Hand-over after the visit to the handling integrator

They fit out machine shops that make large round workpieces, and want a jacking AGV with a rotating top: it drives under a load, lifts it, carries it and turns it to face a machine. They expect to take 20 a year, each set up for one customer's site by their own people.

**The load.** 3,000 kg, centre of mass up to 400 mm above its underside. It sits on a round, flat-bottomed carrier 1,530 mm across, whose side ears rest on stands left and right of the lane. The underside is 670 mm above the floor. The vehicle must pass beneath with 15 mm to spare, lift by 200 mm in under 45 s, and carry at least 35 mm clear of the stands. The carrier must not slide off under braking. Half a turn either way, in under 35 s.

**The site.** 1,800 mm between stands, parking bays 2,400 mm long. Dry indoor concrete, slopes to 2 %, up to 15 mm out of plane under the wheels. Magnetic guide tape is already laid. At least 0.2 m/s by itself and 0.4 m/s under a radio handset. It must also go sideways and turn on the spot, with the operator standing by.

**People** walk in the aisles. In automatic travel, touching either end must stop it before anything rigid arrives. No hand may get into the gap under the rising top. The integrator has each site assessed to ISO 3691-4.

**Power.** 48 V on board, six hours between charges at a mean 600 W.

**Handling.** The site crane lifts 2 t and must be able to sling the empty vehicle. Greasing must not mean taking the top off.

We are transfer-cart builders: at this number there will be no moulds or casting patterns, and our laser stops at 25 mm of steel.

The designer's answer:

**What the load asks of the vehicle**

I budget 1,450 kg for the vehicle. My tally of the pieces runs higher, to about 1,700 kg, so I size for 4,700 kg laden. That is 1,175 kg or 11.5 kN on each of four wheels. The lifted steel is about 650 kg and the mat on it 55 kg, so the jack raises 3,700 kg, or 36 kN.

The heights are tight. Stops that hold the carrier stand 105 mm above the load face, and must pass under 670 mm. With the load face at 532 mm when down, their tops are at 637 mm. A 200 mm lift takes the face to 732 mm. Everything under the load must fit below 532 mm.

**Going sideways on two driven wheels**

Two fixed drive wheels turn on the spot but cannot go sideways. Four mecanum wheels can, but each puts 11.5 kN on one or two narrow rollers and needs its own drive. I choose two steered drive wheels on one diagonal and two castors on the other, 1,400 mm apart lengthwise and 1,080 mm across.

Rolling at 2.5 % plus a 2 % slope takes 2.1 kN, or 156 N m a wheel. A 48 V servo motor gives 4.8 N m x 80 x 0.9, about 340 N m. The 80:1 reducer sits inside a hollow spindle, and its motor stands out of it inboard. Two taper roller bearings on that spindle carry the wheel, so the reducer's shaft passes torque only, through a splined cover screwed to the hub.

Scrubbing a standing tyre round takes about 0.7 x 11.5 kN x 84 mm / 4 = 169 N m. The steering gives 1.27 N m x 50 x 0.85 x 5 = 270 N m, through a slewing bearing rated at 180 kN static. It works over ±120°, with steel stops at ±125°. Cables end in a slip ring in the bearing's bore, so none twists.

**Keeping both drive wheels on a bad floor**

On a rigid frame, only its own twist would keep a drive wheel pressed down. I put the left pair of wheels on a rocker with a 50 mm pivot. It swings ±1°, which is 19 mm across the track.

The vehicle then stands on three points, and the centre of mass may move 270 mm sideways before the rocker goes to its stop. Braking sideways with the load up moves its line of action by 8.5 kN / 46.1 kN x 870 mm, about 160 mm.

Each wheel hangs 260 mm beyond the webs that carry its wheel plate. A plate 24.5 mm thick with two tapered ribs sees about 85 MPa there standing, and about 135 MPa when sideways braking puts 18 kN on one wheel. The main beams are 80 x 140 x 5 box: 9 kN at each jack, 365 mm from the axle, gives about 62 MPa at the hole where the screw sinks in.

**Lifting 200 mm from almost no height**

A scissor with 800 mm arms folded to 110 mm would need 36 kN / tan 8°, about 260 kN, to start. Hydraulic cylinders would need levelling and could sink. Four Tr40x7 screws hang from the table instead and sink into the main beams, while their bronze nuts turn. The thread locks itself: its lead angle is 3.5°.

One 10B chain links the four nuts to one motor, so a break stops all corners together. Motor torque of 3.2 N m x 50 x 0.7 x 25/19, at a screw efficiency of 0.33, lifts about 42 kN after the chain's losses. The chain pulls 2.3 kN. Speed is 5.3 mm/s.

Two 60 mm columns take side loads. A switch ends the stroke each way, 2 mm before steel meets at the bottom and 3 mm before it at the top.

**Turning the load**

A central pivot would leave the load's edge to rollers. A slewing bearing with a 1,000 mm raceway, sunk in the deck, carries the tilt and has the gear on its outside. Bringing 880 kg m² to 6°/s in half a second takes 184 N m, and friction about as much again. The motor gives 1.6 N m x 150 x 0.5 x 10 = 1,200 N m. A torque limiter slips at 2,400 N m.

The top ring is 12 mm steel, 1,800 mm across, cut flat to the deck's 1,600 mm. If the carrier bears only on its own rim, the ring sees about 73 MPa. A rubber mat 25 mm thick grips the carrier, and four padded stops back it up.

**Stopping before steel arrives**

The bumpers lead everything rigid by 49 mm. At 0.22 m/s the vehicle runs 22 mm in the 0.1 s before the brakes bite. Two brakes of 8 N m x 80 on a 150 mm radius give 8.5 kN, which stops 4,700 kg in another 13 mm. A speed monitor trips at that speed, and the controller keeps automatic travel to 0.21 m/s. Faster travel, and sideways travel, need the radio's enabling switch held.

Under the deck's skirts a pressure-sensitive edge stops the way down. Behind it a bellows closes the gap over the whole stroke.

**Made in twenties**

Frame, deck and forks are welded from laser-cut plate and a few sawn sections, in S235 and S355. Plates that seat bearings start 5.5 mm thicker and are milled flat. The wheel plates and the ring spacer therefore start at 30 mm, beyond our laser, and are plasma cut. The jack's bed and table are screwed in and never welded, so they stay flat. Hubs, spindles and housings are turned. Pinions are hobbed in 16MnCr5. The four button cups are printed in PA12. Motors, bearings, screws, chain, castors, tyres and switchgear are bought.

**Battery and cables**

Four 12 V, 100 Ah lead batteries hold 4.8 kWh against 3.6 kWh for the shift. They stand opposite the electrical cabinet. Cables are clipped to the frame and reach the deck in hanging loops. No cable crosses the turning ring. The charger is bought and stands beside the parking bay: on the ring, a box 178 mm high would reach 710 mm and strike the carrier.

**Building and servicing it**

Weld and paint the frame, screw the bed in, level on its shims, then hang the rocker on its pin. Fit the drive modules and castors from below. Build the jack on the bed, set the four screw heads level and close the chain. Batteries and cabinet follow. The deck is lowered on to the screws, then come the slewing bearing, ring, panels and bumpers.

A hatch inside the ring gives access to all eight of the jack's grease nipples, and to four in the slewing bearing's bore, with the deck down. A steering motor drops out with its pinion while its module stays in place.

**Check against the brief**

- Payload 3,000 kg: met by calculation for static strength, at most 135 MPa in the sections above against a yield of 345 MPa; an overload test is still to be done. Fatigue of the welds isn't shown: it is to be worked out from the buyer's number of trips.
- Passing under: met, 33 mm clear on a flat floor and about 18 mm with a 15 mm bump under one wheel. Stops 15 mm taller would leave about 3 mm there. Carrying: met, 62 mm clear on a flat floor and about 46 mm with a 15 mm dip under one wheel. Tyres, ring and mat give about 6 mm of that, which leaves 40 mm. A mat of only 5 mm would leave about 26 mm over the dip, before they give.
- Lift: met, 200 mm in 38 s. Half turn: met, 30 s.
- Carrier held: met. Braking pushes with 5.5 kN; the mat holds about 12 kN at a friction of 0.4, before the stops act. Picking it up: missed. The stops leave the carrier 5 mm all round, so the vehicle must park that closely, which is to be tested. Off by more, a rising stop could tip the load, so a position sensor must bar the lift until it finds the carrier centred above the ring. The ring hides the carrier's edge from the deck, so the sensor would have to look up from the hatch at a mark under the carrier. That needs a trial, and the buyer's word on marking the carriers.
- High load: met on the estimate above, 160 mm for braking and 17 mm for the slope, of 270 mm.
- Length: met, 2,170 mm. Width: met, 1,634 mm over the stop buttons, with the ring's flats along the sides. Turning, the ring sweeps 1,800 mm, so it must not turn between the stands: the controller turns it only while a tape sensor reads a marker strip, laid at least 2 m clear of them. The sensors sit 925 mm from the ring's middle, which leaves 1,075 mm for the ring's 900 mm and for the carrier's ears; longer ears need more.
- Speed: met, 0.21 and 0.5 m/s. Sideways and on the spot: met, with 90° and about 52° of steering, of 120°.
- Slope: met, 156 of 340 N m a wheel. Floor 15 mm out of plane: met, 19 mm.
- Guide tape: met, a sensor at each end, set 20 to 40 mm above the floor.
- Stop on touch: missed at the corners, and for anything that meets the end above the bumpers, whose tops are 100 mm from the floor. The bumpers are 1,470 mm long, so the outer 65 mm at each side of an end is bare. Each end needs contact bumpers round its corners, up to the rim and along the rising deck; lamps, rating plate and limit switch must make way, and the bumpers must come off for slinging. Their shape and fixings, and new places for what makes way, are still to be worked out. These bumpers, the position sensor and the wider bellows are not in the model below yet; all must be made before its release. Over the rest, 35 of 49 mm, to be tested. Braking unloads the rear drive wheel, whose tyre then needs a friction of nearly 0.5, so oil on the floor would use up the margin. Hence the limit of 0.22 m/s: there a friction of about 0.22 is enough to stop in time even down a 2 % slope, where 0.25 m/s would need about 0.31; whether an oily floor gives that is to be tested.
- Hands under the top: met behind the bellows, missed in front of it. Fingers can still reach 54 to 73 mm under the deck's rim, where the pressure-sensitive edge must stop the way down; to be tested. The bellows must move out to the deck's edge, displacing the lifting lugs; its screws, the leads that pass it and new lifting points for the deck are still to be worked out.
- Six hours at 48 V: met on nominal capacity, 3.6 of 4.8 kWh; not shown for aged batteries, and to be tested on them. At 80 %, the usual end of life, they hold 3.84 kWh, and less if the 100 Ah are rated over twenty hours. If the maker's six-hour figure falls short of 4.5 kWh, larger batteries must go in before release. It takes 75 % of the charge each shift, which is hard on lead batteries.
- Crane: met at 1,450 kg and at my higher tally, from four M12 hoist rings under a spreader, which the site must have; to be weighed.
- Greasing: met for the jack and the slewing bearing's raceway, through the hatch. It doesn't reach the bearing's open teeth: a way to them from below, past the belly plate, is to be worked out. I order the slewing bearing with its grease ports in the inner ring's bore, since its outside is toothed and lies under the ring.
- ISO 3691-4: to be assessed on site.
- Setting up by the integrator's people: not shown; the touch screen's settings and their instructions are still to be written.

A weak spot that stays open: the sides have no bumpers, hence the enabling switch. That covers neither curves in automatic travel nor the ring, which swings 100 mm past the sides. I must ask the buyer whether the sites need contact edges or scanners there.

design.py (build123d, millimetres) builds the pieces and their assembly, and ends with product, the parts list, where each made piece names the folder of its shop programs. Its other words: bodies: what moves as one, the first standing still; joins: how the copies of a body hold; joints: a tree, each at 0 in the pose drawn; stops: copies that meet at the end of a range; couples: gears, screws, belts and cables; followers: pushed along until they touch; rolls: how it runs on the floor; cables: drawn only; order: each copy with the way it comes from, and how far; show: about six seconds of the product at work; along: threaded on before the wire is fixed; slings: cloth or cord fast to two bodies; carries: the load of its use; yearly: how many are made in a year; spec: the ratings, loads, sizes and flows of such a product; drives: what moves each axis; tools: tool points with their payload. Part 1 of 6:

FILE: design.py
"""Jacking AGV with a rotating top: two steered drive wheels, two castors, a 200 mm screw jack and a geared ring, for 3 t."""
import math
from functools import cache

from build123d import *


# ---------------------------------------------------------------- chassis
LENGTH, WIDTH, CORNER = 2000, 1600, 50
CLEARANCE = 55
RIM_TOP, RIM_T = 435, 6
RIM_Z = RIM_TOP - RIM_T
SKIN = 2
FRAME_X, FRAME_Y = LENGTH / 2 - SKIN, WIDTH / 2 - SKIN  # faces that the panels lie on
POST_T, POST_LEG = 5, 55
END_T = 6
END_X = FRAME_X - END_T
BEAM_W, BEAM_H, BEAM_T, BEAM_Y, BEAM_Z = 80, 140, 5, 245, 60  # box beams
BEAM_TOP = BEAM_Z + BEAM_H
BULKHEAD_X, BULKHEAD_T = 428, 8  # inner face
BAY_X, BAY_Y = 420, 604  # opening for the lift table
FRONT_POST_W, FRONT_POST_T, FRONT_POST_INSET = 40, 12, 8  # set back from the panel's edge, so that the cabinet slides out past it
BRACE_L, BRACE_W, BRACE_T = 223, 30, 8  # from the foot of each front post to its bulkhead
REAR_POST_X, REAR_POST_W = 448, 100
BELLY_T, BELLY_SCREW_XS, BELLY_SCREW_YS = 2, (-300, 0, 300), (-490, 400)  # into the beams, and into the bulkheads' edges
BED_PAD, BED_PAD_T = 116, 10  # six on the beams; the bed is shimmed level on them
BED_Z, BED_T = BEAM_TOP + BED_PAD_T, 19.5  # both faces are milled flat, and it is not welded
BED_TOP = BED_Z + BED_T
FACED_OFF = 5.5  # from the rolled thickness of a plate that is milled flat
FOOT_PAD_X, FOOT_PAD_L, FOOT_PAD_W, FOOT_PAD_T, TOW_HOLE = 900, 70, 125, 12, 22  # the lowest steel: the vehicle is set on stands and towed here
# It is slung at its four upper corners, above its centre of mass: swivel hoist rings M12 x 25 for 1 t take the place of the end panels' corner screws, and hang from a spreader 2.1 m long.
SLING_BLOCK_W, SLING_BLOCK_T, FRAME_TIE_W = 40, 15, 25  # a tapped block under the rim, and a tie across the end frame to the beam
WHEEL_WAY_X, WHEEL_WAY_W, WHEEL_WAY_L = 710, 380, 1440  # openings in the rim over the wheel plates

# ---------------------------------------------------------------- panels and what they carry
PANEL_TOP = RIM_Z - 1
WIDE_EDGE, NARROW_EDGE = 453, 520  # inner edges of the arch panels
ARCH_X, ARCH_W, ARCH_TOP, ARCH_R = 729, 318, 228, 88
SCREW_ZS = (85, 412)
CORNER_SCREW, EDGE_SCREW = 83, 20  # from the deck's edge, and from the panel's inner edge
END_SCREW_Y = 265
COVER_SCREW_X, COVER_SCREW_ZS = 414, (115, SCREW_ZS[1])
WELD_NUT_HOLE = 10.5  # DIN 929 M8
STOP_X, STOP_Z, CUP_PITCH = 826, 370, 80
CUP_SIZE, CUP_BOW, CUP_D, CUP_FLANGE, CUP_DEPTH, CUP_WALL, CUP_SLEEVE = 114, 7, 90, 4, 24, 3, 8.5
LAMP_Y, LAMP_Z, LAMP_D = 606, 383, 56
BUTTON_HOLE, BUTTON_TRAVEL = 22.3, 3  # IEC 60947-5-1 mounting hole
BUMPER_L, BUMPER_OUT, BUMPER_H, BUMPER_Z = 1470, 85, 42, 79
CARRIER_H, CARRIER_T, BUMPER_LEAD_Y, BUMPER_HOLE = 26, 8, -145, 7  # the carrier is screwed on from inside
BUMPER_SCREW_YS = (-670, -420, -175, 175, 420, 670)
STRIKER_Y, STRIKER_Z, STRIKER_D, STRIKER_L = 32, 405, 16, 28
LEAD_HOLE = 11  # for a grommet
ROLLER_D, LEVER_SWING = 14, (-25, 15)
LEVER_Z = STRIKER_Z + (STRIKER_D + ROLLER_D) / 2
SOCKET_Z = 360  # charging socket

# ---------------------------------------------------------------- running gear
WHEEL_X, WHEEL_Y, WHEEL_D, WHEEL_W = 700, 540, 300, 100
AXLE_Z = WHEEL_D / 2
WHEEL_PLATE_Z, WHEEL_PLATE_T, WHEEL_PLATE_W, WHEEL_PLATE_WAIST = 370, 24.5, 330, 220  # its underside is milled for the steering bearing
WHEEL_PLATE_TOP = WHEEL_PLATE_Z + WHEEL_PLATE_T
RIB_X, RIB_T, RIB_H, RIB_END, RIB_TOE = 70, 10, 70, 510, 6  # two ribs on each wheel plate carry the wheels' overhang past the webs' ends
CABLE_WAY_D, CABLE_SLOT_Y, CABLE_SLOT_L, CABLE_SLOT_W = 130, 66, 76, 42  # in the wheel plate, and in the fork plate
SLIP_RING_D, SLIP_RING_H, SLIP_FOOT_D, SLIP_FOOT_T, SLIP_PCD, SLIP_PILOT = 80, 130, 120, 16, 104, 20  # it stands on the fork plate, in the steering bearing's bore
SLIP_SOCKET_X, SLIP_SOCKET_Y, SLIP_SOCKET_Z = -52, 13, 416
SLIP_KEY_W, SLIP_KEY_H, STAY_T, STAY_SCREWS = 10, 8, 4, [(-18, 85), (18, 85)]  # a forked stay on the wheel plate keeps its case from turning
WEB_X, WEB_Y, AXLE_WEB_T, ROCKER_WEB_T = 80, 280, 12, 20
DIAPHRAGM_Y, DIAPHRAGM_T = 260, 10  # over each beam a plate closes the axle's webs to a box, against braking
PIVOT_Z, PIVOT_D, BUSH_D, BUSH_FLANGE, LUG_T, ROCK = 290, 50, 60, 5, 20, 1
PIN_PLAY, SHIM_T = 0.3, 2  # webs and lugs are bored loose and welded on a mandrel; the shims are chosen at fitting
LUG_X = WEB_X + ROCKER_WEB_T + BUSH_FLANGE + SHIM_T + 0.5
KEEPER_T, KEEPER_PIN_PITCH, KEEPER_LUG_PITCH = 8, 26, 100
BUFFER_D, BUFFER_H, BUFFER_X = 30, 20, WEB_X + ROCKER_WEB_T / 2 - WHEEL_X
ROCKER_STOP_W, ROCKER_STOP_T = 76, 15  # a plate on each beam; it spaces the lugs and carries a buffer
ROCKER_STOP_TOP = BEAM_TOP + ROCKER_STOP_T
ROCKER_WEB_Z, BUFFER_GAP = ROCKER_STOP_TOP + 6.5, 4.5  # the webs land on the plate when the buffer has given 1.5
FORK_Z, FORK_T, CHEEK_U, CHEEK_T, CHEEK_W, GUSSET_X, GUSSET_T = 310.5, 19.5, 68, 25, 240, 40, 12  # the top is milled after welding
FORK_TOP = FORK_Z + FORK_T
TENON_X, TENON_W, TENON_H, TENON_PLAY = 97, 26, 15, 0.4  # they locate the cheek in the fork plate
STEER_MODULE, STEER_TEETH, STEER_PINION_TEETH, STEER_PINION_W = 3, 100, 20, 28
STEER_CENTRES = STEER_MODULE * (STEER_TEETH + STEER_PINION_TEETH) / 2
STEER_ANGLE = 15 * 360 / STEER_TEETH
STEER_INNER_PCD, STEER_OUTER_PCD, STEER_BOLTS = 176, 256, 8
STEER_FLANGE, STEER_FLANGE_T, STEER_PILOT, STEER_MOTOR_PCD, STEER_SHAFT, STEER_PINION_Z = 90, 10, 80, 100, 20, 25  # the motor is screwed on from below, and drops out with its pinion
STEER_STOP, STEER_STOP_R, STEER_STOP_ANGLE, STEER_STOP_D, STEER_STOP_L = 125, 180, 260, 28, 60  # a post under the wheel plate meets two shoulders of the fork plate
DOWEL_D, DOWEL_L, DOWEL_HOLE, DOWEL_SLOT = 8, 24, (8.1, 14), 11.5  # half is pressed into a slewing bearing's seat, half slips into the bearing
SPINDLE_PCD, SPINDLE_BOLTS, SPINDLE_PILOT = 176, 6, 135
REDUCER_U, REDUCER_PCD = -63, 100
DRIVE_SPLINE, WORM_SPLINE = (8, 36, 42, 7), (6, 23, 28, 6)  # ISO 14: splines, small and large diameter, width
DRIVE_SHAFT, WORM_SHAFT = DRIVE_SPLINE[1], WORM_SPLINE[1]
HUB_D, HUB_PCD, HUB_BOLTS, CAP_PCD = 240, 216, 8, 64
COVER_U, CAP_U, CAP_T, DRIVE_BOSS_L = -64, -132, 5, 44
HUB_BEARING = (140, 190, 32, 32, 25, 12.5, 32, 13.5, 12.557)  # 32928: bore, outside; widths in all, inside and outside; rollers, their number; angles of cup and rollers
HUB_SPACER_L, HUB_SHIM_T = 17, 1.45  # tyre and cups are pressed first, which closes the raceways; the end play is then measured, and shimmed to 0.05
HUB_SHIM_U = 6 - HUB_SPACER_L - HUB_SHIM_T
CASTOR_D, CASTOR_H, CASTOR_TRAIL, CASTOR_PLATE, CASTOR_PITCH, CASTOR_PLATE_T = 250, 320, 55, 230, 190, 14
RISER_W, RISER_H = 30, WHEEL_PLATE_Z - CASTOR_H
SPINDLE_SEAT, HUB_SEAT, PILOT_PLAY = 139.97, 189.95, 0.2  # ground bearing seats: g6 on the spindle, which stands still, and P7 in the hub
SEAL_TRACK = 160  # ground

# Turned pieces: (diameter, place along the axis, chamfer). Those of the wheel are measured from its middle, inboard positive.
SPINDLE = [(80, -75, 1), (134, -75, 1), (134, -64, 0), (140, -64, 1.5), (140, -40, 0), (SPINDLE_SEAT, -38, 0), (SPINDLE_SEAT, 38, 0), (SEAL_TRACK, 38, 1.5), (SEAL_TRACK, 53, 0), (200, 53, 1), (200, CHEEK_U, 1),
           (SPINDLE_PILOT - PILOT_PLAY, CHEEK_U, 0), (SPINDLE_PILOT - PILOT_PLAY, 78, 1), (120, 78, 1), (120, REDUCER_U, 0), (80, REDUCER_U, 1)]
HUB = [(HUB_SEAT, -50, 1), (HUB_D, -50, 1.5), (HUB_D, 50, 0), (HUB_D + 8, 50, 0), (HUB_D + 8, 56, 0.5), (204, 56, 0.5), (204, 51, 0), (HUB_SEAT, 51, 1),
       (HUB_SEAT, 6, 0), (178, 6, 0.5), (178, -12, 0.5), (HUB_SEAT, -12, 0)]  # the tyre's seat is knurled; the rim laps the spindle's flange as a labyrinth
DRIVE_COVER = [(DRIVE_SHAFT, CAP_U, 0.5), (104, CAP_U, 2), (170, -100, 0), (184, COVER_U, 0), (HUB_D + 8, COVER_U, 2), (HUB_D + 8, -50, 0.5), (190 - PILOT_PLAY, -50, 0), (190 - PILOT_PLAY, -45, 0.8),
               (170, -45, 0.5), (170, -66, 0), (126, CAP_U + DRIVE_BOSS_L, 0), (DRIVE_SHAFT, CAP_U + DRIVE_BOSS_L, 0.5)]

# ---------------------------------------------------------------- jack
STROKE, UNDER_RUN, OVER_RUN, LEAD = 200, 2, 5, 7  # a switch ends the stroke each way, before steel does
JACK_X, JACK_Y, HOUSING_PCD, NUT_PCD, HEAD_PCD, SCREW_WAY = 335, BEAM_Y, 122, 80, 48, 50
JACK_BEARING = (60, 85, 17, 17, 14, 6, 33, 12.45, 11.505)  # 32912
HOUSING_D, HOUSING_SEAT, JACK_SEAT = 102, 84.98, 60.02  # the bearing seats are ground, N7 and k6
SEAT_LOW, SEAT_HIGH, HOUSING_H, HOUSING_FLANGE, SPINDLE_TOP = 31, 40, 66, 14, 79  # above the bed: the housing's shoulder, top and flange, and the top of the nut's spindle
HOUSING = [(HOUSING_SEAT, 0, 1), (142, 0, 0.5), (142, HOUSING_FLANGE, 1), (HOUSING_D, HOUSING_FLANGE, 0), (HOUSING_D, HOUSING_H, 1), (HOUSING_SEAT, HOUSING_H, 1), (HOUSING_SEAT, SEAT_HIGH, 0), (78, SEAT_HIGH, 0.5), (78, SEAT_LOW, 0.5),
           (HOUSING_SEAT, SEAT_LOW, 0)]
CONE_LOW, CONE_HIGH = SEAT_LOW - JACK_BEARING[2], SEAT_HIGH + JACK_BEARING[2]
# The jack's eight nipples are reached through the hatch, with the deck down: one between each pair of bearings, and one over each screw, which is bored down to the middle of its nut.
JACK_SEAL_TRACK, JACK_SEAL_W, HOUSING_NIPPLE_Z, GREASE_WAY = 70, 8, (SEAT_LOW + SEAT_HIGH) / 2, 5
NUT_D, NUT_FLANGE_D, NUT_FLANGE, NUT_H, NUT_PILOT = 60, 98, 16, 52, 12
NUT_SPINDLE = [(48, 2, 0.5), (60, 2, 1), (60, CONE_LOW + 1, 0), (JACK_SEAT, CONE_LOW + 2, 0), (JACK_SEAT, CONE_HIGH, 0), (JACK_SEAL_TRACK, CONE_HIGH, 1), (JACK_SEAL_TRACK, HOUSING_H + 1, 0), (NUT_FLANGE_D, HOUSING_H + 1, 0.5),
               (NUT_FLANGE_D, SPINDLE_TOP, 0.5), (NUT_D, SPINDLE_TOP, 0.5), (NUT_D, SPINDLE_TOP - 4, 0), (48, SPINDLE_TOP - 4, 0.5)]  # its flange covers the seal
CHAIN_PITCH, JACK_TEETH, MOTOR_TEETH, SPROCKET_L, TOOTH_W = 15.875, 25, 19, 30, 9  # ISO 606 10B-1
SPROCKET_Z = BED_TOP + SPINDLE_TOP
NUT_Z, CHAIN_Z, CHAIN_W, CHAIN_LINKS = SPROCKET_Z + TOOTH_W, SPROCKET_Z + TOOTH_W / 2, 16.6, 214
SCREW_END_Z, STOP_WASHER_T = NUT_Z - NUT_PILOT - STROKE - OVER_RUN, 8
IDLER_TEETH, IDLER_W, IDLER_BORE, IDLER_FROM, IDLER_TRAVEL, SLIDE_T, SLIDE_SCREW_Y = 17, 18, 16.2, -305, 85, 20, 60  # the travel slackens a new chain, or takes up 2.5 % of it
GUIDE_L, GUIDE_W, GUIDE_T, GUIDE_PITCH, GUIDE_POST = 130, 30, 8, 90, 65  # a slide block under the middle of each long span
# Two columns hang from the table and sink through sleeves on the bed. They take the side loads; the screws keep the table level.
COLUMN_Y, COLUMN_D, COLUMN_L, COLUMN_PILOT, COLUMN_PILOT_L = 380, 60, 285, 40, 12
COLUMN_FIT = COLUMN_D - 0.08
COLUMN = [(0, -COLUMN_PILOT_L, 0), (COLUMN_PILOT - 0.04, -COLUMN_PILOT_L, 1), (COLUMN_PILOT - 0.04, 0, 0), (COLUMN_FIT, 0, 0.5), (COLUMN_FIT, COLUMN_L, 2), (0, COLUMN_L, 0)]
SLEEVE_D, SLEEVE_PCD, SLEEVE_L, SLEEVE_FLANGE, SLEEVE_PILOT_L = 80, 98, 159, 16, 14
GUIDE_BUSH_L, WIPER_D, WIPER_W = 60, 70, 7
WIPER_SEAT = SLEEVE_L - WIPER_W
GUIDE_BUSH_SEAT = WIPER_SEAT - GUIDE_BUSH_L - 1
SLEEVE = [(62, -SLEEVE_PILOT_L, 1), (SLEEVE_D - 0.05, -SLEEVE_PILOT_L, 1), (SLEEVE_D - 0.05, 0, 0), (116, 0, 0.5), (116, SLEEVE_FLANGE, 1), (SLEEVE_D, SLEEVE_FLANGE, 0), (SLEEVE_D, SLEEVE_L, 1),
          (WIPER_D, SLEEVE_L, 0.5), (WIPER_D, WIPER_SEAT, 0), (65, WIPER_SEAT, 1), (65, GUIDE_BUSH_SEAT, 0), (62, GUIDE_BUSH_SEAT, 0)]
COLUMN_CAP_D, COLUMN_CAP_T = 74, 15
WORM_PILOT, WORM_PCD, WORM_NECK, WORM_CENTRES = 80, 95, 35, 63  # size 063 worm gear

# ---------------------------------------------------------------- deck and ring
DECK_TOP, DECK_T, DECK_HOLE = 490, 8, 1170
DECK_Z = DECK_TOP - DECK_T
SKIRT_X, SKIRT_Y, SKIRT_T = 970, 760, 8
EDGE_W, EDGE_H, EDGE_GAP = 10, 12, 4  # a safety edge under skirts and lugs guards the gap that the jack closes
SKIRT_Z = RIM_TOP + EDGE_GAP + EDGE_H
SKIRT_H = DECK_Z - SKIRT_Z
LIFT_LUG_X, LIFT_LUG_T, SHACKLE_HOLE = 673, 15, 17.5  # for lifting the deck off, not the vehicle
CURTAIN_X, CURTAIN_Y, CURTAIN_W, CURTAIN_FOLDS, CURTAIN_FOOT_T, CURTAIN_HEAD_H = 927, 746, 24, 8, 6, 16  # behind the skirts a bellows closes the gap all round, over the whole stroke
CURTAIN_SCREWS = [(u * x, v * y) for x, y in ((560, CURTAIN_Y - 15), (760, CURTAIN_Y - 15), (CURTAIN_X - 15, 600), (CURTAIN_X - 15, 140)) for u in (-1, 1) for v in (-1, 1)]  # from under the rim
DECK_LEAD_X, DECK_LEAD_YS, DECK_LEAD_Z = 882, (0, 20), DECK_Z - CURTAIN_HEAD_H / 2  # the leads of the limit switch and the safety edge pass through its head
TAB_OUT, TAB_W, SWITCH_X, SWITCH_PITCH = 36, 64, 1018, 18
TABLE_Z, TABLE_T = 396, 19.5  # both faces are milled, for the slewing bearing and for the jack; it is not welded
TABLE_TOP = TABLE_Z + TABLE_T
TOP_SWITCH_Z = TABLE_Z - COLUMN_L + STROKE + 2  # in a sleeve's wall, under the bush; it loses sight of the column 2 past the stroke
SETTING_PLAY = 1  # screws and columns are set to the nuts and sleeves, with the deck down, before they are drawn tight
GIRDER_Y, EAR_X, EAR_W = 590, 255, 150  # the girders stand on four ears of the table
DECK_POST_X, DECK_POST_D = 205, 25  # the table is screwed to these from below
RACE_D, RACE_H, RACE_STEP, INNER_PCD, OUTER_PCD, RACE_BOLTS, RACE_THREAD = 1000, 45, 10, 940, 1070, 36, 30
RACE_NIPPLE_R, RACE_NIPPLE_Z, RACE_NIPPLE_ANGLES, RACE_NIPPLE_HOLE = 450.5, 27, (20, 160, 200, 340), 12  # spot-faced in the inner ring's bore, and reached through the hatch
RING_MODULE, RING_TEETH, RING_PINION_TEETH, RING_PINION_W = 6, 190, 19, 50
RING_CENTRES = RING_MODULE * (RING_TEETH + RING_PINION_TEETH) / 2
RING_DRIVE_ANGLE = -30 * 360 / RING_TEETH
MOTOR_PLATE_T, MOTOR_PLATE_PLAY, PINION_WAY = 12, 3, 134  # the ring drive drops out with its pinion, and is set to its backlash from below
MOTOR_PLATE_SCREWS = [(-100, -50), (-100, 0), (-45, 125), (45, 125)]
HOME_ANGLE, HOME_R = -125, 535
SPACER_Z, SPACER_T = TABLE_TOP + RACE_STEP + RACE_H, 24.5  # both faces are milled
RING_Z, RING_T, MAT_T = SPACER_Z + SPACER_T, 12, 25  # the mat's thickness keeps the load clear of the stands over a dip
RING_TOP = RING_Z + RING_T
RING_D, RING_OPENING = 1800, 850
CENTRE_D, CENTRE_T, CENTRE_PCD, CENTRE_POSTS, CENTRE_POST_L = RING_OPENING - 6, 5, 790, 6, 75  # a hatch: it lifts out through the ring
CENTRE_Z = TABLE_TOP + CENTRE_POST_L
HATCH_EYES = [(0, -250), (0, 250)]  # plugged threads for two eye bolts
LOCATOR_R, LOCATOR_W, LOCATOR_H, LOCATOR_T, PAD_T, FOOT_L, FOOT_T = 770, 80, 130, 15, 3, 85, 15  # LOCATOR_T includes the rubber pad
LOCATOR_SCREW_RS = (812, 842)

# ---------------------------------------------------------------- cabinet
CABINET_X, CABINET_W, CABINET_Z, CABINET_FRONT, CABINET_BACK, SHEET = -30, 920, 66, -785, -606, 1.5
CABINET_H, CABINET_D = RIM_Z - CABINET_Z, CABINET_BACK - CABINET_FRONT
CABINET_MID = CABINET_Z + CABINET_H / 2
DOOR_Y, DOOR_DEPTH, DOOR_GAP, DOOR_SWING = -805, 18, 4, 120
DOOR_W, DOOR_H = (CABINET_W - DOOR_GAP) / 2, CABINET_H - 3
DOOR_X = (DOOR_W + DOOR_GAP) / 2  # from the cabinet's middle
WINDOW_W, WINDOW_H, WINDOW_R, WINDOW_T, WINDOW_LAP, GASKET_T = 305, 235, 18, 3, 12, 1
LOCK_X, CATCH_X = 55, 26  # from the cabinet's middle
LOCK_L, MULLION_W, MULLION_T, MULLION_LUG_H = 25, 72, 4, 34  # the mullion unscrews to let the backplate out
MOUTH_BORDER, SEAL_W, SEAL_H, SEAL_INSET = 14, 10, 21, 4  # the doors' seals press on a frame in the cabinet's mouth, and on the mullion
REBATE_W, REBATE_LIP, REBATE_GAP = 14, 7.3, 0.2  # an angle on the window door reaches behind the other door's edge, so that the one lock holds both
MOUTH_W, MOUTH_H = CABINET_W - 2 * (SHEET + MOUTH_BORDER), CABINET_H - 2 * (SHEET + MOUTH_BORDER)
LABEL_L, LABEL_H, LABEL_AT = 180, 40, (100, 25)  # from the window door's upper left corner
MULLION_SCREW_Z = MOUTH_H / 2 - 10
HINGE_OUT, HINGE_Y, HINGE_PITCH, HINGE_D, HINGE_L = 10, -806, 216, 12, 46
HINGE_PIN_D, HINGE_LUG = 6, 4
HANGERS = [(x, y) for x in (-400, 0, 400) for y in (-708, -640)]  # screws through the rim
BACKPLATE_T, BACKPLATE_GAP, BACKPLATE_X, BACKPLATE_Z, BACKPLATE_W, BACKPLATE_H = 5, 8, -15, 275, 850, 280
BACKPLATE_Y = CABINET_BACK - BACKPLATE_GAP - BACKPLATE_T
BACKPLATE_SCREWS = [(x, z) for x in (-395, 115, 395) for z in (146, 404)]
CONTROL_X, CONTROL_Z, CONTROL_Y, CONTROL_W, CONTROL_H = -262, 255, -765, 370, 320
CONTROL_POSTS = [(x, z) for x in (-428, -96) for z in (150, 400)]
SCREEN_Z, SCREEN_W, SCREEN_H, BUTTON_Z, BUTTON_PITCH = 272, 230, 150, 168, 70
GLAND_HOLE, SOCKET_HOLE, STANDOFF_M6 = 25.5, 20.5, 8.7  # M25 gland; M20 socket; shank of a clinch standoff
ANTENNA_AT = (-700, 170)  # (y, z) on the left side, in the wheel arch
BACK_GLANDS = [(66, 100), (356, 100), (180, 100), (-405, 100), (-465, 100), (-465, 145)]  # (x, z)
SMALL_GLANDS_AT, VENT_AT, SMALL_GLAND_HOLE = [(-350, 100), (-310, 100), (20, 100)], (260, 100), 16.3  # M16; the closed cabinet sheds its 80 W at 13 K
SIDE_GLANDS = [(-660, 360), (-744, 352), (-744, 398)]  # (y, z)
# Bought gear: (width, height, depth) and where each is screwed on (x, z)
BIG_DRIVE, BIG_DRIVES = (58, 140, 105), [(362, 312), (296, 312), (230, 312)]
SMALL_DRIVE, SMALL_DRIVES = (44, 140, 90), [(170, 312), (118, 312)]
CONVERTER, CONVERTERS = (70, 140, 45), [(45, 312), (-45, 312)]
GEAR_Z, STUD_Z, STUD_X, BLOCK_STUD_X, STUD_L = 182, 174, 14, 40, 14  # the switchgear's row; its studs, from each case's middle
CHOPPER, CHOPPERS = (40, 56, 60), [(-58, GEAR_Z)]
PRECHARGE, PRECHARGES = (34, 56, 60), [(-14, GEAR_Z)]
FUSE, FUSES = (34, 56, 45), [(28, GEAR_Z)]
SWITCHGEAR, ISOLATORS, CONTACTORS = (56, 56, 75), [(80, GEAR_Z)], [(150, GEAR_Z), (220, GEAR_Z)]
BUS_BLOCK, BUS_BLOCKS = (100, 56, 75), [(316, GEAR_Z)]
BUS_BAR_W, BUS_BAR_T, POWER_LUG_T, POWER_LUG_L = 20, 3, 2, 34
LUG, LUG_T_GEAR = 7, 3  # the screw's place beyond the case, and the lug's thickness
RING_CONTROLLER_AT, RING_CONTROLLER_HOLES = (-190, 222), [(-59, 28), (59, -22)]
RAIL_AT, RAIL_L, RAIL_PITCH = (-257, 335), 350, 334  # EN 60715 top hat rail 35 x 7.5
RAIL_UNITS = {"controller": (-360, 110, 75), "relay": (-281, 45, 95), "monitor": (-235, 45, 95), "radio": (-194, 35, 60), "terminals": (-137, 76, 50)}  # x, width, depth
WAY_PITCH, WAY_ROWS, WAY_FLOOR = 7, 74, 19  # their terminals; the floor lies so far behind the front
BOARD_AT, BOARD_W, BOARD_H, BOARD_R, BOARD_T, BOARD_GAP = (-345, 222), 100, 70, 2, 1.6, 10
BOARD_CHANNELS = (-15, 1, 17, 33)  # the terminals of each lamp's switch
BOARD_HOLES = [(x, y) for x in (-45, 45) for y in (-30, 30)]
JUNCTION_BOX, JUNCTION_AT = (76, 110, 50), (-BEAM_Y, 300)  # (y, z) on the end frame
TAPE_SENSOR, TAPE_GAP = (36, 180, 25), 30  # its underside above the floor; slots set it from 20 to 40
SENSOR_PLATE_T, SENSOR_SPACER_L, SENSOR_SCREW_Y, SENSOR_SCREW_Z, SENSOR_SLOT = 4, 50, 60, 95, 20  # stainless, and clear of the frame's steel
TAPE_SENSOR_Z = TAPE_GAP + TAPE_SENSOR[0] / 2

# ---------------------------------------------------------------- battery
BATTERY_W, BATTERY_L, BATTERY_H, BATTERY_PITCH, BATTERY_Y, TERMINAL_Y, TERMINAL_H = 172, 330, 215, 180, 613, 125, 18
TRAY_T, TRAY_L, TRAY_LIP = 4, 354, 36
BATTERY_Z = BEAM_Z + TRAY_T
TIE_X, CLAMP_BAR, CLAMP_BAR_T, BATTERY_STOP_T = 382, 30, 3, 15
PACKER_T = BATTERY_PITCH - BATTERY_W
TRAY_PAD_T, TRAY_PAD_H = (TRAY_L - BATTERY_L) / 2 - TRAY_T, 22
CLAMP_BAR_L = 2 * TIE_X + 28

# ---------------------------------------------------------------- cable clips
CLIP_W, CLIP_T, CLIP_LINER, CLIP_BEND, CLIP_TAB = 12, 0.8, 1.5, 1.5, 1.8
THIN, MEDIUM, THICK = 5, 12, 15  # cables: signals; battery, steering and trunk; traction and lift
CLIP_SIZES = {THIN: (11.5, 3.62, 272), MEDIUM: (13.5, 5.93, 289), THICK: (14.5, 6.74, 293)}  # from the cable to the screw; the rubber's straight and its arc
BATTERY_LEAD_X, LIFT_LEAD_X, BED_CLIP_Y = 70, 180, 245
REAR_LEAD_ZS, BULKHEAD_CLIP_Y = (345, 232), 280  # traction, steering
DROP_CLIP_Y, DROP_LEAD_Z = 460, 385  # the rear steering cable is clipped above the fork, and comes down outside its sweep
TRUNK_X, TRUNK_Y, TRUNK_CLIP_XS, TRUNK_CLIP_Y = 955, -744, (620, 840), -590
STOP_LEAD_Z, END_CLIP_YS = 345, (245, -80)
FORK_LEAD_X, FORK_CLIP_Y, TRACTION_PLUG_U = 10, 108, 170  # the motors' cables are fast under the fork plate, and end in the slip ring
LOOP_CLIP_Y, LOOP_ZS, RING_LEAD_X = -480, (330, 362), -165  # the table's two cables hang in loops from the left bulkhead

# ---------------------------------------------------------------- fasteners
CLEAR = {3: 3.4, 4: 4.5, 5: 5.5, 6: 6.6, 8: 9, 10: 11, 12: 13.5, 16: 17.5, 20: 22}  # ISO 273 medium
PITCH = {3: 0.5, 4: 0.7, 5: 0.8, 6: 1, 8: 1.25, 10: 1.5, 12: 1.75, 16: 2, 20: 2.5}
TAP_DRILL = {3: 2.5, 4: 3.3, 5: 4.2, 6: 5, 8: 6.8, 10: 8.5, 12: 10.2, 20: 17.5}
PIN_HOLE, HUB_HOLE, CAP_HOLE, COLUMN_HOLE = (16, 20), (20, 25), (10, 13), (38, 45)  # blind threads: depth of thread and of hole
CAP_HEAD = {3: (5.5, 2.5), 4: (7, 3), 5: (8.5, 4), 6: (10, 5), 8: (13, 6), 10: (16, 8), 12: (18, 10), 16: (24, 14), 20: (30, 17)}  # head, key
BUTTON_HEAD = {4: (7.6, 2.5), 5: (9.5, 3), 6: (10.5, 4), 8: (14, 5), 12: (21, 8)}
SUNK_HEAD = 2.24  # ISO 10642, times the thread
LOW = (Align.CENTER, Align.CENTER, Align.MIN)
HIGH = (Align.CENTER, Align.CENTER, Align.MAX)


# ================================================================ helpers
def polar(radius, angle):
    return radius * math.cos(math.radians(angle)), radius * math.sin(math.radians(angle))


def circle_of(pcd, count, start=0):
    return [polar(pcd / 2, start + 360 * k / count) for k in range(count)]


def both(*points):
    """The points and their images in the y axis."""
    return [*points, *[(-x, y) for x, y in reversed(points)]]


def half_section(profile):
    """A turned profile as (radius, z), its chamfers cut."""
    corners = [Vector(d / 2, z) for d, z, _ in profile]
    points = []
    for k, (corner, (_, _, size)) in enumerate(zip(corners, profile)):
        sides = (corners[k - 1], corners[(k + 1) % len(corners)])
        points += [corner + (side - corner).normalized() * size for side in sides] if size else [corner]
    return [(p.X, p.Y) for p in points]


def turned(profile):
    """The sketch of a turned profile, to revolve about z."""
    with BuildSketch(Plane.XZ) as sketch:
        with BuildLine():
            Polyline(*half_section(profile), close=True)
        make_face()
    return sketch.sketch


def blind_thread(d, thread, hole):
    """What drill and tap take away, from z = 0 up."""
    core = TAP_DRILL[d]
    with BuildPart(mode=Mode.PRIVATE) as room:
        revolve(turned([(0, 0, 0), (d, 0, 0), (d, thread, 0), (core, thread, 0), (core, hole, 0), (0, hole + 0.3 * core, 0)]))
    return room.part


def washer_profile(bore, outside, height, chamfer=0.5, z=0):
    return [(bore, z, chamfer), (outside, z, chamfer), (outside, z + height, chamfer), (bore, z + height, chamfer)]


def spline_section(spline, shaft=False):
    """ISO 14, sliding fit, centred on its small diameter; the play comes off the shaft."""
    splines, small, large, width = spline
    play, flank_play = 0.04 * shaft, 0.1 * shaft
    with BuildSketch() as sketch:
        Circle((small - play) / 2)
        with PolarLocations(large / 4, splines):
            Rectangle(large / 2 + 0.2, width - flank_play)
        if shaft:
            Circle(large / 2 - 0.15, mode=Mode.INTERSECT)
    return sketch.sketch


def gear_outline(module, teeth, backlash=0.0, smooth=True):
    """20 degree involute teeth; one stands on +x."""
    pitch = module * teeth / 2
    base, root, tip = pitch * math.cos(math.radians(20)), pitch - 1.25 * module, pitch + module
    involute = lambda r: math.tan(a := math.acos(min(base / r, 1))) - a
    half = lambda r: math.degrees((math.pi * module / 2 - backlash) / (2 * pitch) + involute(pitch) - involute(r))
    if not smooth:
        flank = [(r, half(r)) for r in (root, (root + tip) / 2, tip)]
        return Face(Wire.make_polygon([polar(r, 360 * k / teeth + h) for k in range(teeth) for r, h in [(r, -h) for r, h in flank] + flank[::-1]]))
    corner = 0.25 * module  # the hob's tip rounds the root
    depth = 1.25 * module - corner
    land = math.pi * module / 4 + backlash / 2 - depth * math.tan(math.radians(20)) - corner / math.cos(math.radians(20))
    foot = []
    for angle in map(math.radians, (70, 62, 50, 35, 18, 0)):
        below = depth + corner * math.cos(angle)
        aside = below * math.tan(angle)
        foot.append((math.hypot(aside, pitch - below), 180 / teeth - math.degrees((land + corner * math.sin(angle) - aside) / pitch + math.atan2(aside, pitch - below))))
    flank = [foot[0], *[(r, half(r)) for r in (foot[0][0] + (tip - foot[0][0]) * k / 5 for k in range(1, 6))]]
    with BuildLine(mode=Mode.PRIVATE) as tooth:
        for side in (-1, 1):
            Spline(*[polar(r, side * h) for r, h in flank])
            Spline(*[polar(r, side * h) for r, h in foot])
        ThreePointArc(polar(tip, -flank[-1][1]), polar(tip, 0), polar(tip, flank[-1][1]))
        ThreePointArc(polar(root, foot[-1][1]), polar(root, 180 / teeth), polar(root, 360 / teeth - foot[-1][1]))
    return Face(Wire([edge.rotate(Axis.Z, 360 * k / teeth) for k in range(teeth) for edge in tooth.edges()]))


def pitch_radius(teeth):
    return CHAIN_PITCH / 2 / math.sin(math.pi / teeth)


def sprocket_outline(teeth, turn=0):
    """Teeth for a 10B chain; a roller's seat lies at the angle turn."""
    radius = pitch_radius(teeth)
    with BuildSketch() as sketch:
        Circle(radius + 5)
        with PolarLocations(radius, teeth, turn):
            Circle(5.3, mode=Mode.SUBTRACT)
            Polygon((-2, -4.9), (7, -9), (7, 9), (-2, 4.9), align=None, mode=Mode.SUBTRACT)
    return sketch.sketch


def channel(width, depth, thickness, plane):
    """A U of bent sheet, its inner radius one thickness; the back lies on the sketch's x axis."""
    with BuildSketch(plane) as sketch:
        with Locations((0, depth)):
            RectangleRounded(width, 2 * depth, 2 * thickness)
            RectangleRounded(width - 2 * thickness, 2 * (depth - thickness), thickness, mode=Mode.SUBTRACT)
            Rectangle(width, depth, align=(Align.CENTER, Align.MIN), mode=Mode.SUBTRACT)
    return sketch.sketch


def ring_outline():
    with BuildSketch() as sketch:
        Circle(RING_D / 2)
        Rectangle(RING_D, WIDTH, mode=Mode.INTERSECT)
        Circle(RING_OPENING / 2, mode=Mode.SUBTRACT)
    return sketch.sketch


def chain_path(idler_x):
    """The sprockets, anticlockwise, and negative teeth where the chain runs round one the other way; the chain's heading off each; its pitches round each and on to the next."""
    nuts = [(Vector(place), JACK_TEETH) for place in JACKS]
    wheels = [nuts[0], (Vector(0, 0), -MOTOR_TEETH), *nuts[1:3], (Vector(idler_x, 0), -IDLER_TEETH), nuts[3]]
    headings, runs = [], []
    for (a, na), (b, nb) in zip(wheels, wheels[1:] + wheels[:1]):
        span, step = (b - a).length, pitch_radius(na) - pitch_radius(nb)
        headings.append(math.degrees(math.atan2((b - a).Y, (b - a).X) + math.asin(step / span)))
        runs.append(math.sqrt(span ** 2 - step ** 2) / CHAIN_PITCH)
    return wheels, headings, [(headings[k] - headings[k - 1]) % math.copysign(360, teeth) * teeth / 360 for k, (_, teeth) in enumerate(wheels)], runs


def taut_idler_x():
    """Where the idler stands when the new chain is taut."""
    slack, tight = IDLER_FROM, IDLER_FROM + IDLER_TRAVEL
    while tight - slack > 1e-4:
        middle = (slack + tight) / 2
        _, _, wraps, runs = chain_path(middle)
        slack, tight = (middle, tight) if sum(wraps + runs) < CHAIN_LINKS else (slack, middle)
    return slack


def chain_layout():
    """The chain's pins; the angle at which a pin lies on each sprocket; the middle and heading of each span."""
    wheels, headings, wraps, runs = chain_path(IDLER_X)
    on = lambda wheel, heading: wheel[0] + Vector(polar(pitch_radius(wheel[1]), heading - 90))
    pins, phases, spans, along = [], [], [], 0
    for k, wheel in enumerate(wheels):
        phases.append(headings[k - 1] + along * 360 / wheel[1] - math.copysign(90, wheel[1]))
        while along < wraps[k]:
            pins.append(on(wheel, headings[k - 1] + along * 360 / wheel[1]))
            along += 1
        along -= wraps[k]
        a, b = on(wheel, headings[k]), on(wheels[(k + 1) % len(wheels)], headings[k])
        spans.append(Pos((a + b) / 2) * Rot(0, 0, headings[k]))
        while along < runs[k]:
            pins.append(a + (b - a) * (along / runs[k]))
            along += 1
        along -= runs[k]
    return pins, phases, spans


def clip_reach(d):
    """From a clip's screw to the middle of its cable."""
    return CLIP_SIZES[d][0]


def clip_height(d):
    return d / 2 + CLIP_LINER + CLIP_T


def lugs_of(size, places=((0, 0),)):
    """The two screws of each bought case."""
    return [(x, y + side * (size[1] / 2 + LUG)) for x, y in places for side in (-1, 1)]


JACKS = [(JACK_X, -JACK_Y), (JACK_X, JACK_Y), (-JACK_X, JACK_Y), (-JACK_X, -JACK_Y)]
COLUMNS = [(0, -COLUMN_Y), (0, COLUMN_Y)]
IDLER_X = taut_idler_x()
CHAIN_PINS, PHASES, SPANS = chain_layout()
GUIDED_SPANS = [SPANS[k] for k in (0, 1, 2, 5)]
GUIDE_HOLES = [tuple((span * Pos(side * GUIDE_PITCH / 2, 0)).position)[:2] for span in GUIDED_SPANS for side in (-1, 1)]
SLIDE_HOLES = [(IDLER_FROM, y * SLIDE_SCREW_Y) for y in (-1, 1)]
RING_DRIVE_AT = polar(RING_CENTRES, RING_DRIVE_ANGLE)
STEER_DRIVE_AT = polar(STEER_CENTRES, STEER_ANGLE)
STEER_MOTOR_HOLES = [(STEER_DRIVE_AT[0] + u, STEER_DRIVE_AT[1] + v) for u, v in circle_of(STEER_MOTOR_PCD, 4, 45)]
SLIP_RING_HOLES = circle_of(SLIP_PCD, 4, 45)
STEER_STOP_AT = polar(STEER_STOP_R, STEER_STOP_ANGLE)
INNER_DOWELS, OUTER_DOWELS, RACE_DOWELS = [circle_of(pcd, 2) for pcd in (STEER_INNER_PCD, STEER_OUTER_PCD, INNER_PCD)]
BED_PADS = JACKS + [(0, -BEAM_Y), (0, BEAM_Y)]
HOUSING_HOLES, BED_HOLES = [[(x + u, y + v) for x, y in pads for u, v in circle_of(HOUSING_PCD, 4, 45)] for pads in (JACKS, BED_PADS[len(JACKS):])]
HEAD_HOLES = [(x + u, y + v) for x, y in JACKS for u, v in circle_of(HEAD_PCD, 4)]
DECK_POSTS = [(x * DECK_POST_X, y * (GIRDER_Y - DECK_POST_D / 2)) for x in (-1, 1) for y in (-1, 1)]
SLEEVE_HOLES = [(x + u, y + v) for x, y in COLUMNS for u, v in circle_of(SLEEVE_PCD, 4, 45)]
RING_DRIVE_HOLES = [(RING_DRIVE_AT[0] + u, RING_DRIVE_AT[1] + v) for u, v in MOTOR_PLATE_SCREWS]
CASTOR_HOLES = [(x * CASTOR_PITCH / 2, y * CASTOR_PITCH / 2) for x in (-1, 1) for y in (-1, 1)]
CUP_HOLES = [(x * CUP_PITCH / 2, y * CUP_PITCH / 2) for x in (-1, 1) for y in (-1, 1)]
LOCATOR_ANGLES = (45, 135, 225, 315)
LOCATOR_HOLES = [polar(r, a) for a in LOCATOR_ANGLES for r in LOCATOR_SCREW_RS]
END_SCREWS = [(y, SCREW_ZS[1]) for y in (-END_SCREW_Y, END_SCREW_Y)]
SLING_HOLES = [(side * (WIDTH / 2 - CORNER_SCREW), SCREW_ZS[1]) for side in (-1, 1)]
COVER_SCREWS = [(side * COVER_SCREW_X, z) for side in (-1, 1) for z in COVER_SCREW_ZS]
SENSOR_SCREWS = both((SENSOR_SCREW_Y, SENSOR_SCREW_Z))
SCREEN_HOLES = [(x * (SCREEN_W / 2 - 7), y * (SCREEN_H / 2 - 7)) for x in (-1, 1) for y in (-1, 1)]
BUTTONS = [(CONTROL_X + k * BUTTON_PITCH, BUTTON_Z) for k in (-1, 0, 1)]
GEAR_SCREWS = [p for size, places in ((BIG_DRIVE, BIG_DRIVES), (SMALL_DRIVE, SMALL_DRIVES), (CONVERTER, CONVERTERS), (CHOPPER, CHOPPERS), (PRECHARGE, PRECHARGES), (FUSE, FUSES),
                                      (SWITCHGEAR, ISOLATORS + CONTACTORS), (BUS_BLOCK, BUS_BLOCKS)) for p in lugs_of(size, places)]
# From left to right: the battery's plus, three pairs that a bus bar joins, and the battery's minus
STUD_XS = [x + side * out for places, out in ((ISOLATORS + CONTACTORS, STUD_X), (BUS_BLOCKS, BLOCK_STUD_X)) for x, _ in places for side in (-1, 1)]
BUS_BAR_XS, BUS_BAR_PITCH = [(a + b) / 2 for a, b in zip(STUD_XS[1::2], STUD_XS[2::2])], STUD_XS[2] - STUD_XS[1]
RING_CONTROLLER_SCREWS = [(RING_CONTROLLER_AT[0] + x, RING_CONTROLLER_AT[1] + y) for x, y in RING_CONTROLLER_HOLES]
RAIL_SCREWS = [(RAIL_AT[0] + side * RAIL_PITCH / 2, RAIL_AT[1]) for side in (-1, 1)]
BOARD_POSTS = [(BOARD_AT[0] + x, BOARD_AT[1] + y) for x, y in BOARD_HOLES]
BELLY_EDGE_X = BULKHEAD_X + BULKHEAD_T / 2
BELLY_HOLES = [(x, side * BEAM_Y) for side in (-1, 1) for x in BELLY_SCREW_XS] + [(side * BELLY_EDGE_X, y) for side in (-1, 1) for y in BELLY_SCREW_YS]
# The screws of the cable clips, each in the plane of its plate
BATTERY_CLIPS = [(x * (BATTERY_LEAD_X + clip_reach(MEDIUM)), y * BED_CLIP_Y) for x in (-1, 1) for y in (-1, 1)]
LIFT_CLIP = (LIFT_LEAD_X + clip_reach(THICK), -BED_CLIP_Y)
TRACTION_CLIPS, STEERING_CLIPS = [both((BULKHEAD_CLIP_Y, z + clip_reach(d))) for z, d in zip(REAR_LEAD_ZS, (THICK, MEDIUM))]
DROP_CLIP = (DROP_CLIP_Y, DROP_LEAD_Z + clip_reach(MEDIUM))
FRONT_TRUNK_CLIPS = both(*[(x, TRUNK_Y - clip_reach(MEDIUM)) for x in TRUNK_CLIP_XS])
END_TRUNK_CLIPS = both((TRUNK_X + clip_reach(MEDIUM), TRUNK_CLIP_Y))
END_CLIPS = [(y, LAMP_Z + clip_reach(THIN)) for y in END_CLIP_YS] + [(END_CLIP_YS[0], STOP_LEAD_Z + clip_reach(THIN))]
LOOP_CLIPS = [(LOOP_CLIP_Y, z + clip_reach(d)) for z, d in zip(LOOP_ZS, (MEDIUM, THIN))]
FORK_CLIPS = [(-FORK_LEAD_X - clip_reach(THICK), FORK_CLIP_Y), (FORK_LEAD_X + clip_reach(MEDIUM), FORK_CLIP_Y)]
RING_LEAD_Y = RING_DRIVE_AT[1] + WORM_CENTRES
RING_CLIP = (RING_LEAD_X, RING_LEAD_Y + clip_reach(MEDIUM))


def arch_screws(edge):
    return [(x, z) for x in (edge + EDGE_SCREW, LENGTH / 2 - CORNER_SCREW) for z in SCREW_ZS]


# ================================================================ chassis
def make_main_beam():
    with BuildPart() as beam:
        with BuildSketch(Plane.YZ):
            RectangleRounded(BEAM_W, BEAM_H, 2 * BEAM_T)
            RectangleRounded(BEAM_W - 2 * BEAM_T, BEAM_H - 2 * BEAM_T, BEAM_T, mode=Mode.SUBTRACT)
        extrude(amount=END_X, both=True)
        with Locations((-JACK_X, 0, BEAM_H / 2), (JACK_X, 0, BEAM_H / 2)):  # the lead screws sink in here
            Cylinder(SCREW_WAY / 2, BEAM_T, align=HIGH, mode=Mode.SUBTRACT)
        with Locations(*[(x, 0, -BEAM_H / 2) for x in BELLY_SCREW_XS]):
            Cylinder(4 / 2, BEAM_T, align=LOW, mode=Mode.SUBTRACT)
    return beam.part


def make_foot_pad():
    """It lies under a beam; the shackle's hole is at -y, inboard."""
    with BuildPart() as pad:
        with BuildSketch():
            with Locations((0, (BEAM_W - FOOT_PAD_W) / 2)):
                RectangleRounded(FOOT_PAD_L, FOOT_PAD_W, 15)
            with Locations((0, BEAM_W / 2 - FOOT_PAD_W + 26)):
                Circle(TOW_HOLE / 2, mode=Mode.SUBTRACT)
        extrude(amount=FOOT_PAD_T)
    return pad.part


def make_bed_pad():
    with BuildPart() as pad:
        with BuildSketch():
            RectangleRounded(BED_PAD, BED_PAD, 10)
            Circle(SCREW_WAY / 2, mode=Mode.SUBTRACT)
            with PolarLocations(HOUSING_PCD / 2, 4, 45):
                Circle(10 / 2, mode=Mode.SUBTRACT)
        extrude(amount=BED_PAD_T)
    return pad.part

def make_bulkhead():
    """It walls the chain, the ring's pinion and the batteries off from the wheel arches."""
    rear, notch, sill = FRAME_Y - POST_T, 400, TABLE_Z - 14
    with BuildPart() as wall:
        with BuildSketch():
            Polygon((-BAY_Y, BEAM_Z), (rear, BEAM_Z), (rear, RIM_Z), (notch + 20, RIM_Z), (notch - 20, sill), (20 - notch, sill), (-notch - 20, RIM_Z), (-BAY_Y, RIM_Z), align=None)
            with Locations(*both((BEAM_Y, BEAM_Z))):
                Rectangle(BEAM_W + 1, 2 * BEAM_H, mode=Mode.SUBTRACT)
            with Locations(*TRACTION_CLIPS, *STEERING_CLIPS, DROP_CLIP, *LOOP_CLIPS):
                Circle(5 / 2, mode=Mode.SUBTRACT)
        extrude(amount=BULKHEAD_T)
        with Locations(*[Location((y, BEAM_Z, BULKHEAD_T / 2), (-90, 0, 0)) for y in BELLY_SCREW_YS]):
            add(blind_thread(4, *CAP_HOLE), mode=Mode.SUBTRACT)
    return wall.part


def make_end_frame():
    half = WIDTH / 2 - CORNER - POST_LEG
    with BuildPart() as frame:
        with BuildSketch():
            with Locations((0, CLEARANCE)):
                Rectangle(2 * half, RIM_Z - CLEARANCE, align=(Align.CENTER, Align.MIN))
            with Locations((0, 245)):
                RectangleRounded(370, 260, 30, mode=Mode.SUBTRACT)
            with Locations(*both((480, 260))):
                RectangleRounded(350, 290, 15, mode=Mode.SUBTRACT)
            for side in (-1, 1):
                with Locations((side * 480, 232)):
                    Rectangle(450, FRAME_TIE_W, rotation=side * 33)
            for holes, d in ((END_SCREWS + [(STRIKER_Y, STRIKER_Z)], WELD_NUT_HOLE), ([(y, BUMPER_Z) for y in BUMPER_SCREW_YS], BUMPER_HOLE),
                             (lugs_of(JUNCTION_BOX, [JUNCTION_AT]), 4), (END_CLIPS + SENSOR_SCREWS, 5), ([(BUMPER_LEAD_Y, BUMPER_Z)], LEAD_HOLE)):
                with Locations(*holes):
                    Circle(d / 2, mode=Mode.SUBTRACT)
        extrude(amount=END_T)
    return frame.part


def corner_post(holes):
    """Its origin is on the floor, under the centre of the corner's round. The holes are those of the leg that faces x, and of the other."""
    outer, inner = CORNER - SKIN, CORNER - SKIN - POST_T
    with BuildPart() as post:
        with BuildSketch(Plane.XY.offset(CLEARANCE)):
            with BuildLine():
                Polyline((0, outer), (-POST_LEG, outer), (-POST_LEG, inner), (0, inner))
                Polyline((outer, 0), (outer, -POST_LEG), (inner, -POST_LEG), (inner, 0))
                CenterArc((0, 0), outer, 0, 90)
                CenterArc((0, 0), inner, 0, 90)
            make_face()
        extrude(amount=RIM_Z - CLEARANCE, dir=(0, 0, 1))
        for leg, in_leg in zip((Plane.YZ, Plane.XZ.offset(-CORNER)), holes):
            for z, d in in_leg:
                with Locations(leg.location * Pos(CORNER - CORNER_SCREW, z)):
                    Cylinder(d / 2, CORNER, align=LOW, mode=Mode.SUBTRACT)
    return post.part


POST_HOLES = [(SCREW_ZS[1], CLEAR[12])], [(z, WELD_NUT_HOLE) for z in SCREW_ZS]  # (z, diameter) behind the end panel, and behind the arch panel


def make_corner_post():
    return corner_post(POST_HOLES)


def make_mirrored_corner_post():
    return corner_post(POST_HOLES[::-1])


def make_sling_block():
    with BuildPart() as block:
        Box(SLING_BLOCK_W, 2 * (RIM_Z - SCREW_ZS[1]), SLING_BLOCK_T, align=LOW)
        Hole(12 / 2)
    return block.part


def make_rim():
    with BuildPart() as rim:
        with BuildSketch():
            RectangleRounded(LENGTH, WIDTH, CORNER)
            RectangleRounded(2 * BAY_X, 2 * BAY_Y, 4, mode=Mode.SUBTRACT)
            Rectangle(2 * WHEEL_X, 2 * BAY_X, mode=Mode.SUBTRACT)
            with Locations(*both((WHEEL_WAY_X, 0))):
                RectangleRounded(WHEEL_WAY_W, WHEEL_WAY_L, 60, mode=Mode.SUBTRACT)
            for holes, d in ((HANGERS, 7.5), (CURTAIN_SCREWS, CLEAR[5]), (FRONT_TRUNK_CLIPS + END_TRUNK_CLIPS, 5)):
                with Locations(*holes):
                    Circle(d / 2, mode=Mode.SUBTRACT)
        extrude(amount=RIM_T)
    return rim.part


def make_front_post():
    """Its origin is on the floor, under the panel's edge."""
    with BuildPart() as post:
        with BuildSketch():
            with Locations((FRONT_POST_INSET, BEAM_Z)):
                Rectangle(FRONT_POST_W, RIM_Z - BEAM_Z, align=Align.MIN)
            with Locations(*[(EDGE_SCREW, z) for z in SCREW_ZS]):
                Circle(8 / 2, mode=Mode.SUBTRACT)
        extrude(amount=FRONT_POST_T)
    return post.part


def make_post_brace():
    with BuildPart() as brace:
        with BuildSketch():
            SlotCenterPoint((BRACE_L / 2, 0), (0, 0), BRACE_W)
        extrude(amount=BRACE_T)
    return brace.part


def make_rear_post():
    with BuildPart() as post:
        with BuildSketch():
            with Locations((0, CLEARANCE)):
                Rectangle(REAR_POST_W, RIM_Z - CLEARANCE, align=(Align.CENTER, Align.MIN))
            with Locations(*[(x - REAR_POST_X, z) for x, zs in ((COVER_SCREW_X, COVER_SCREW_ZS), (WIDE_EDGE + EDGE_SCREW, SCREW_ZS)) for z in zs]):
                Circle(WELD_NUT_HOLE / 2, mode=Mode.SUBTRACT)
        extrude(amount=POST_T)
    return post.part


def make_belly_plate():
    """It closes the jack's bay from below."""
    side, front, rear = BULKHEAD_X + BULKHEAD_T + 4, 2 - BAY_Y, BATTERY_Y - TRAY_L / 2
    with BuildPart() as plate:
        with BuildSketch() as outline:
            Polygon(*both((side - 30, front), (side - 30, front + 70), (side, front + 70), (side, rear)), align=None)
            fillet(outline.vertices(), 5)
            with Locations(*BELLY_HOLES):
                Circle(CLEAR[5] / 2, mode=Mode.SUBTRACT)
        extrude(amount=BELLY_T)
    return plate.part


def make_bed():
    """Two strips on the beams, a bridge for motor and sleeves, and one for the idler."""
    end, side, waist, inner, bridge = JACK_X + 75, JACK_Y + 75, BEAM_Y + 45, BEAM_Y - 45, 100
    with BuildPart() as bed:
        with BuildSketch() as outline:
            half = both((end, side), (JACK_X - 70, side), (JACK_X - 100, waist), (130, waist), (55, COLUMN_Y + 60))
            Polygon(*half, *[(-x, -y) for x, y in half], align=None)
            Polygon((bridge, -55), (end, -170), (end, 170), (bridge, 55), align=None, mode=Mode.SUBTRACT)  # the spokes beside it carry two chain guides
            Polygon((-bridge, -inner), (-bridge, inner), (65 - JACK_X, inner), (65 - JACK_X, 95), (-205, 95), (-205, -95), (65 - JACK_X, -95), (65 - JACK_X, -inner), align=None, mode=Mode.SUBTRACT)
            fillet(outline.vertices(), 15)
            Circle(WORM_PILOT / 2, mode=Mode.SUBTRACT)
            for holes, d in ((circle_of(WORM_PCD, 4, 45), CLEAR[8]), (COLUMNS, SLEEVE_D), (SLEEVE_HOLES, 8), (JACKS, SCREW_WAY), (HOUSING_HOLES + BED_HOLES, CLEAR[10]), (SLIDE_HOLES, 12),
                             (GUIDE_HOLES, 6), ([*BATTERY_CLIPS, LIFT_CLIP], 5)):
                with Locations(*holes):
                    Circle(d / 2, mode=Mode.SUBTRACT)
        extrude(amount=BED_T)
    return bed.part
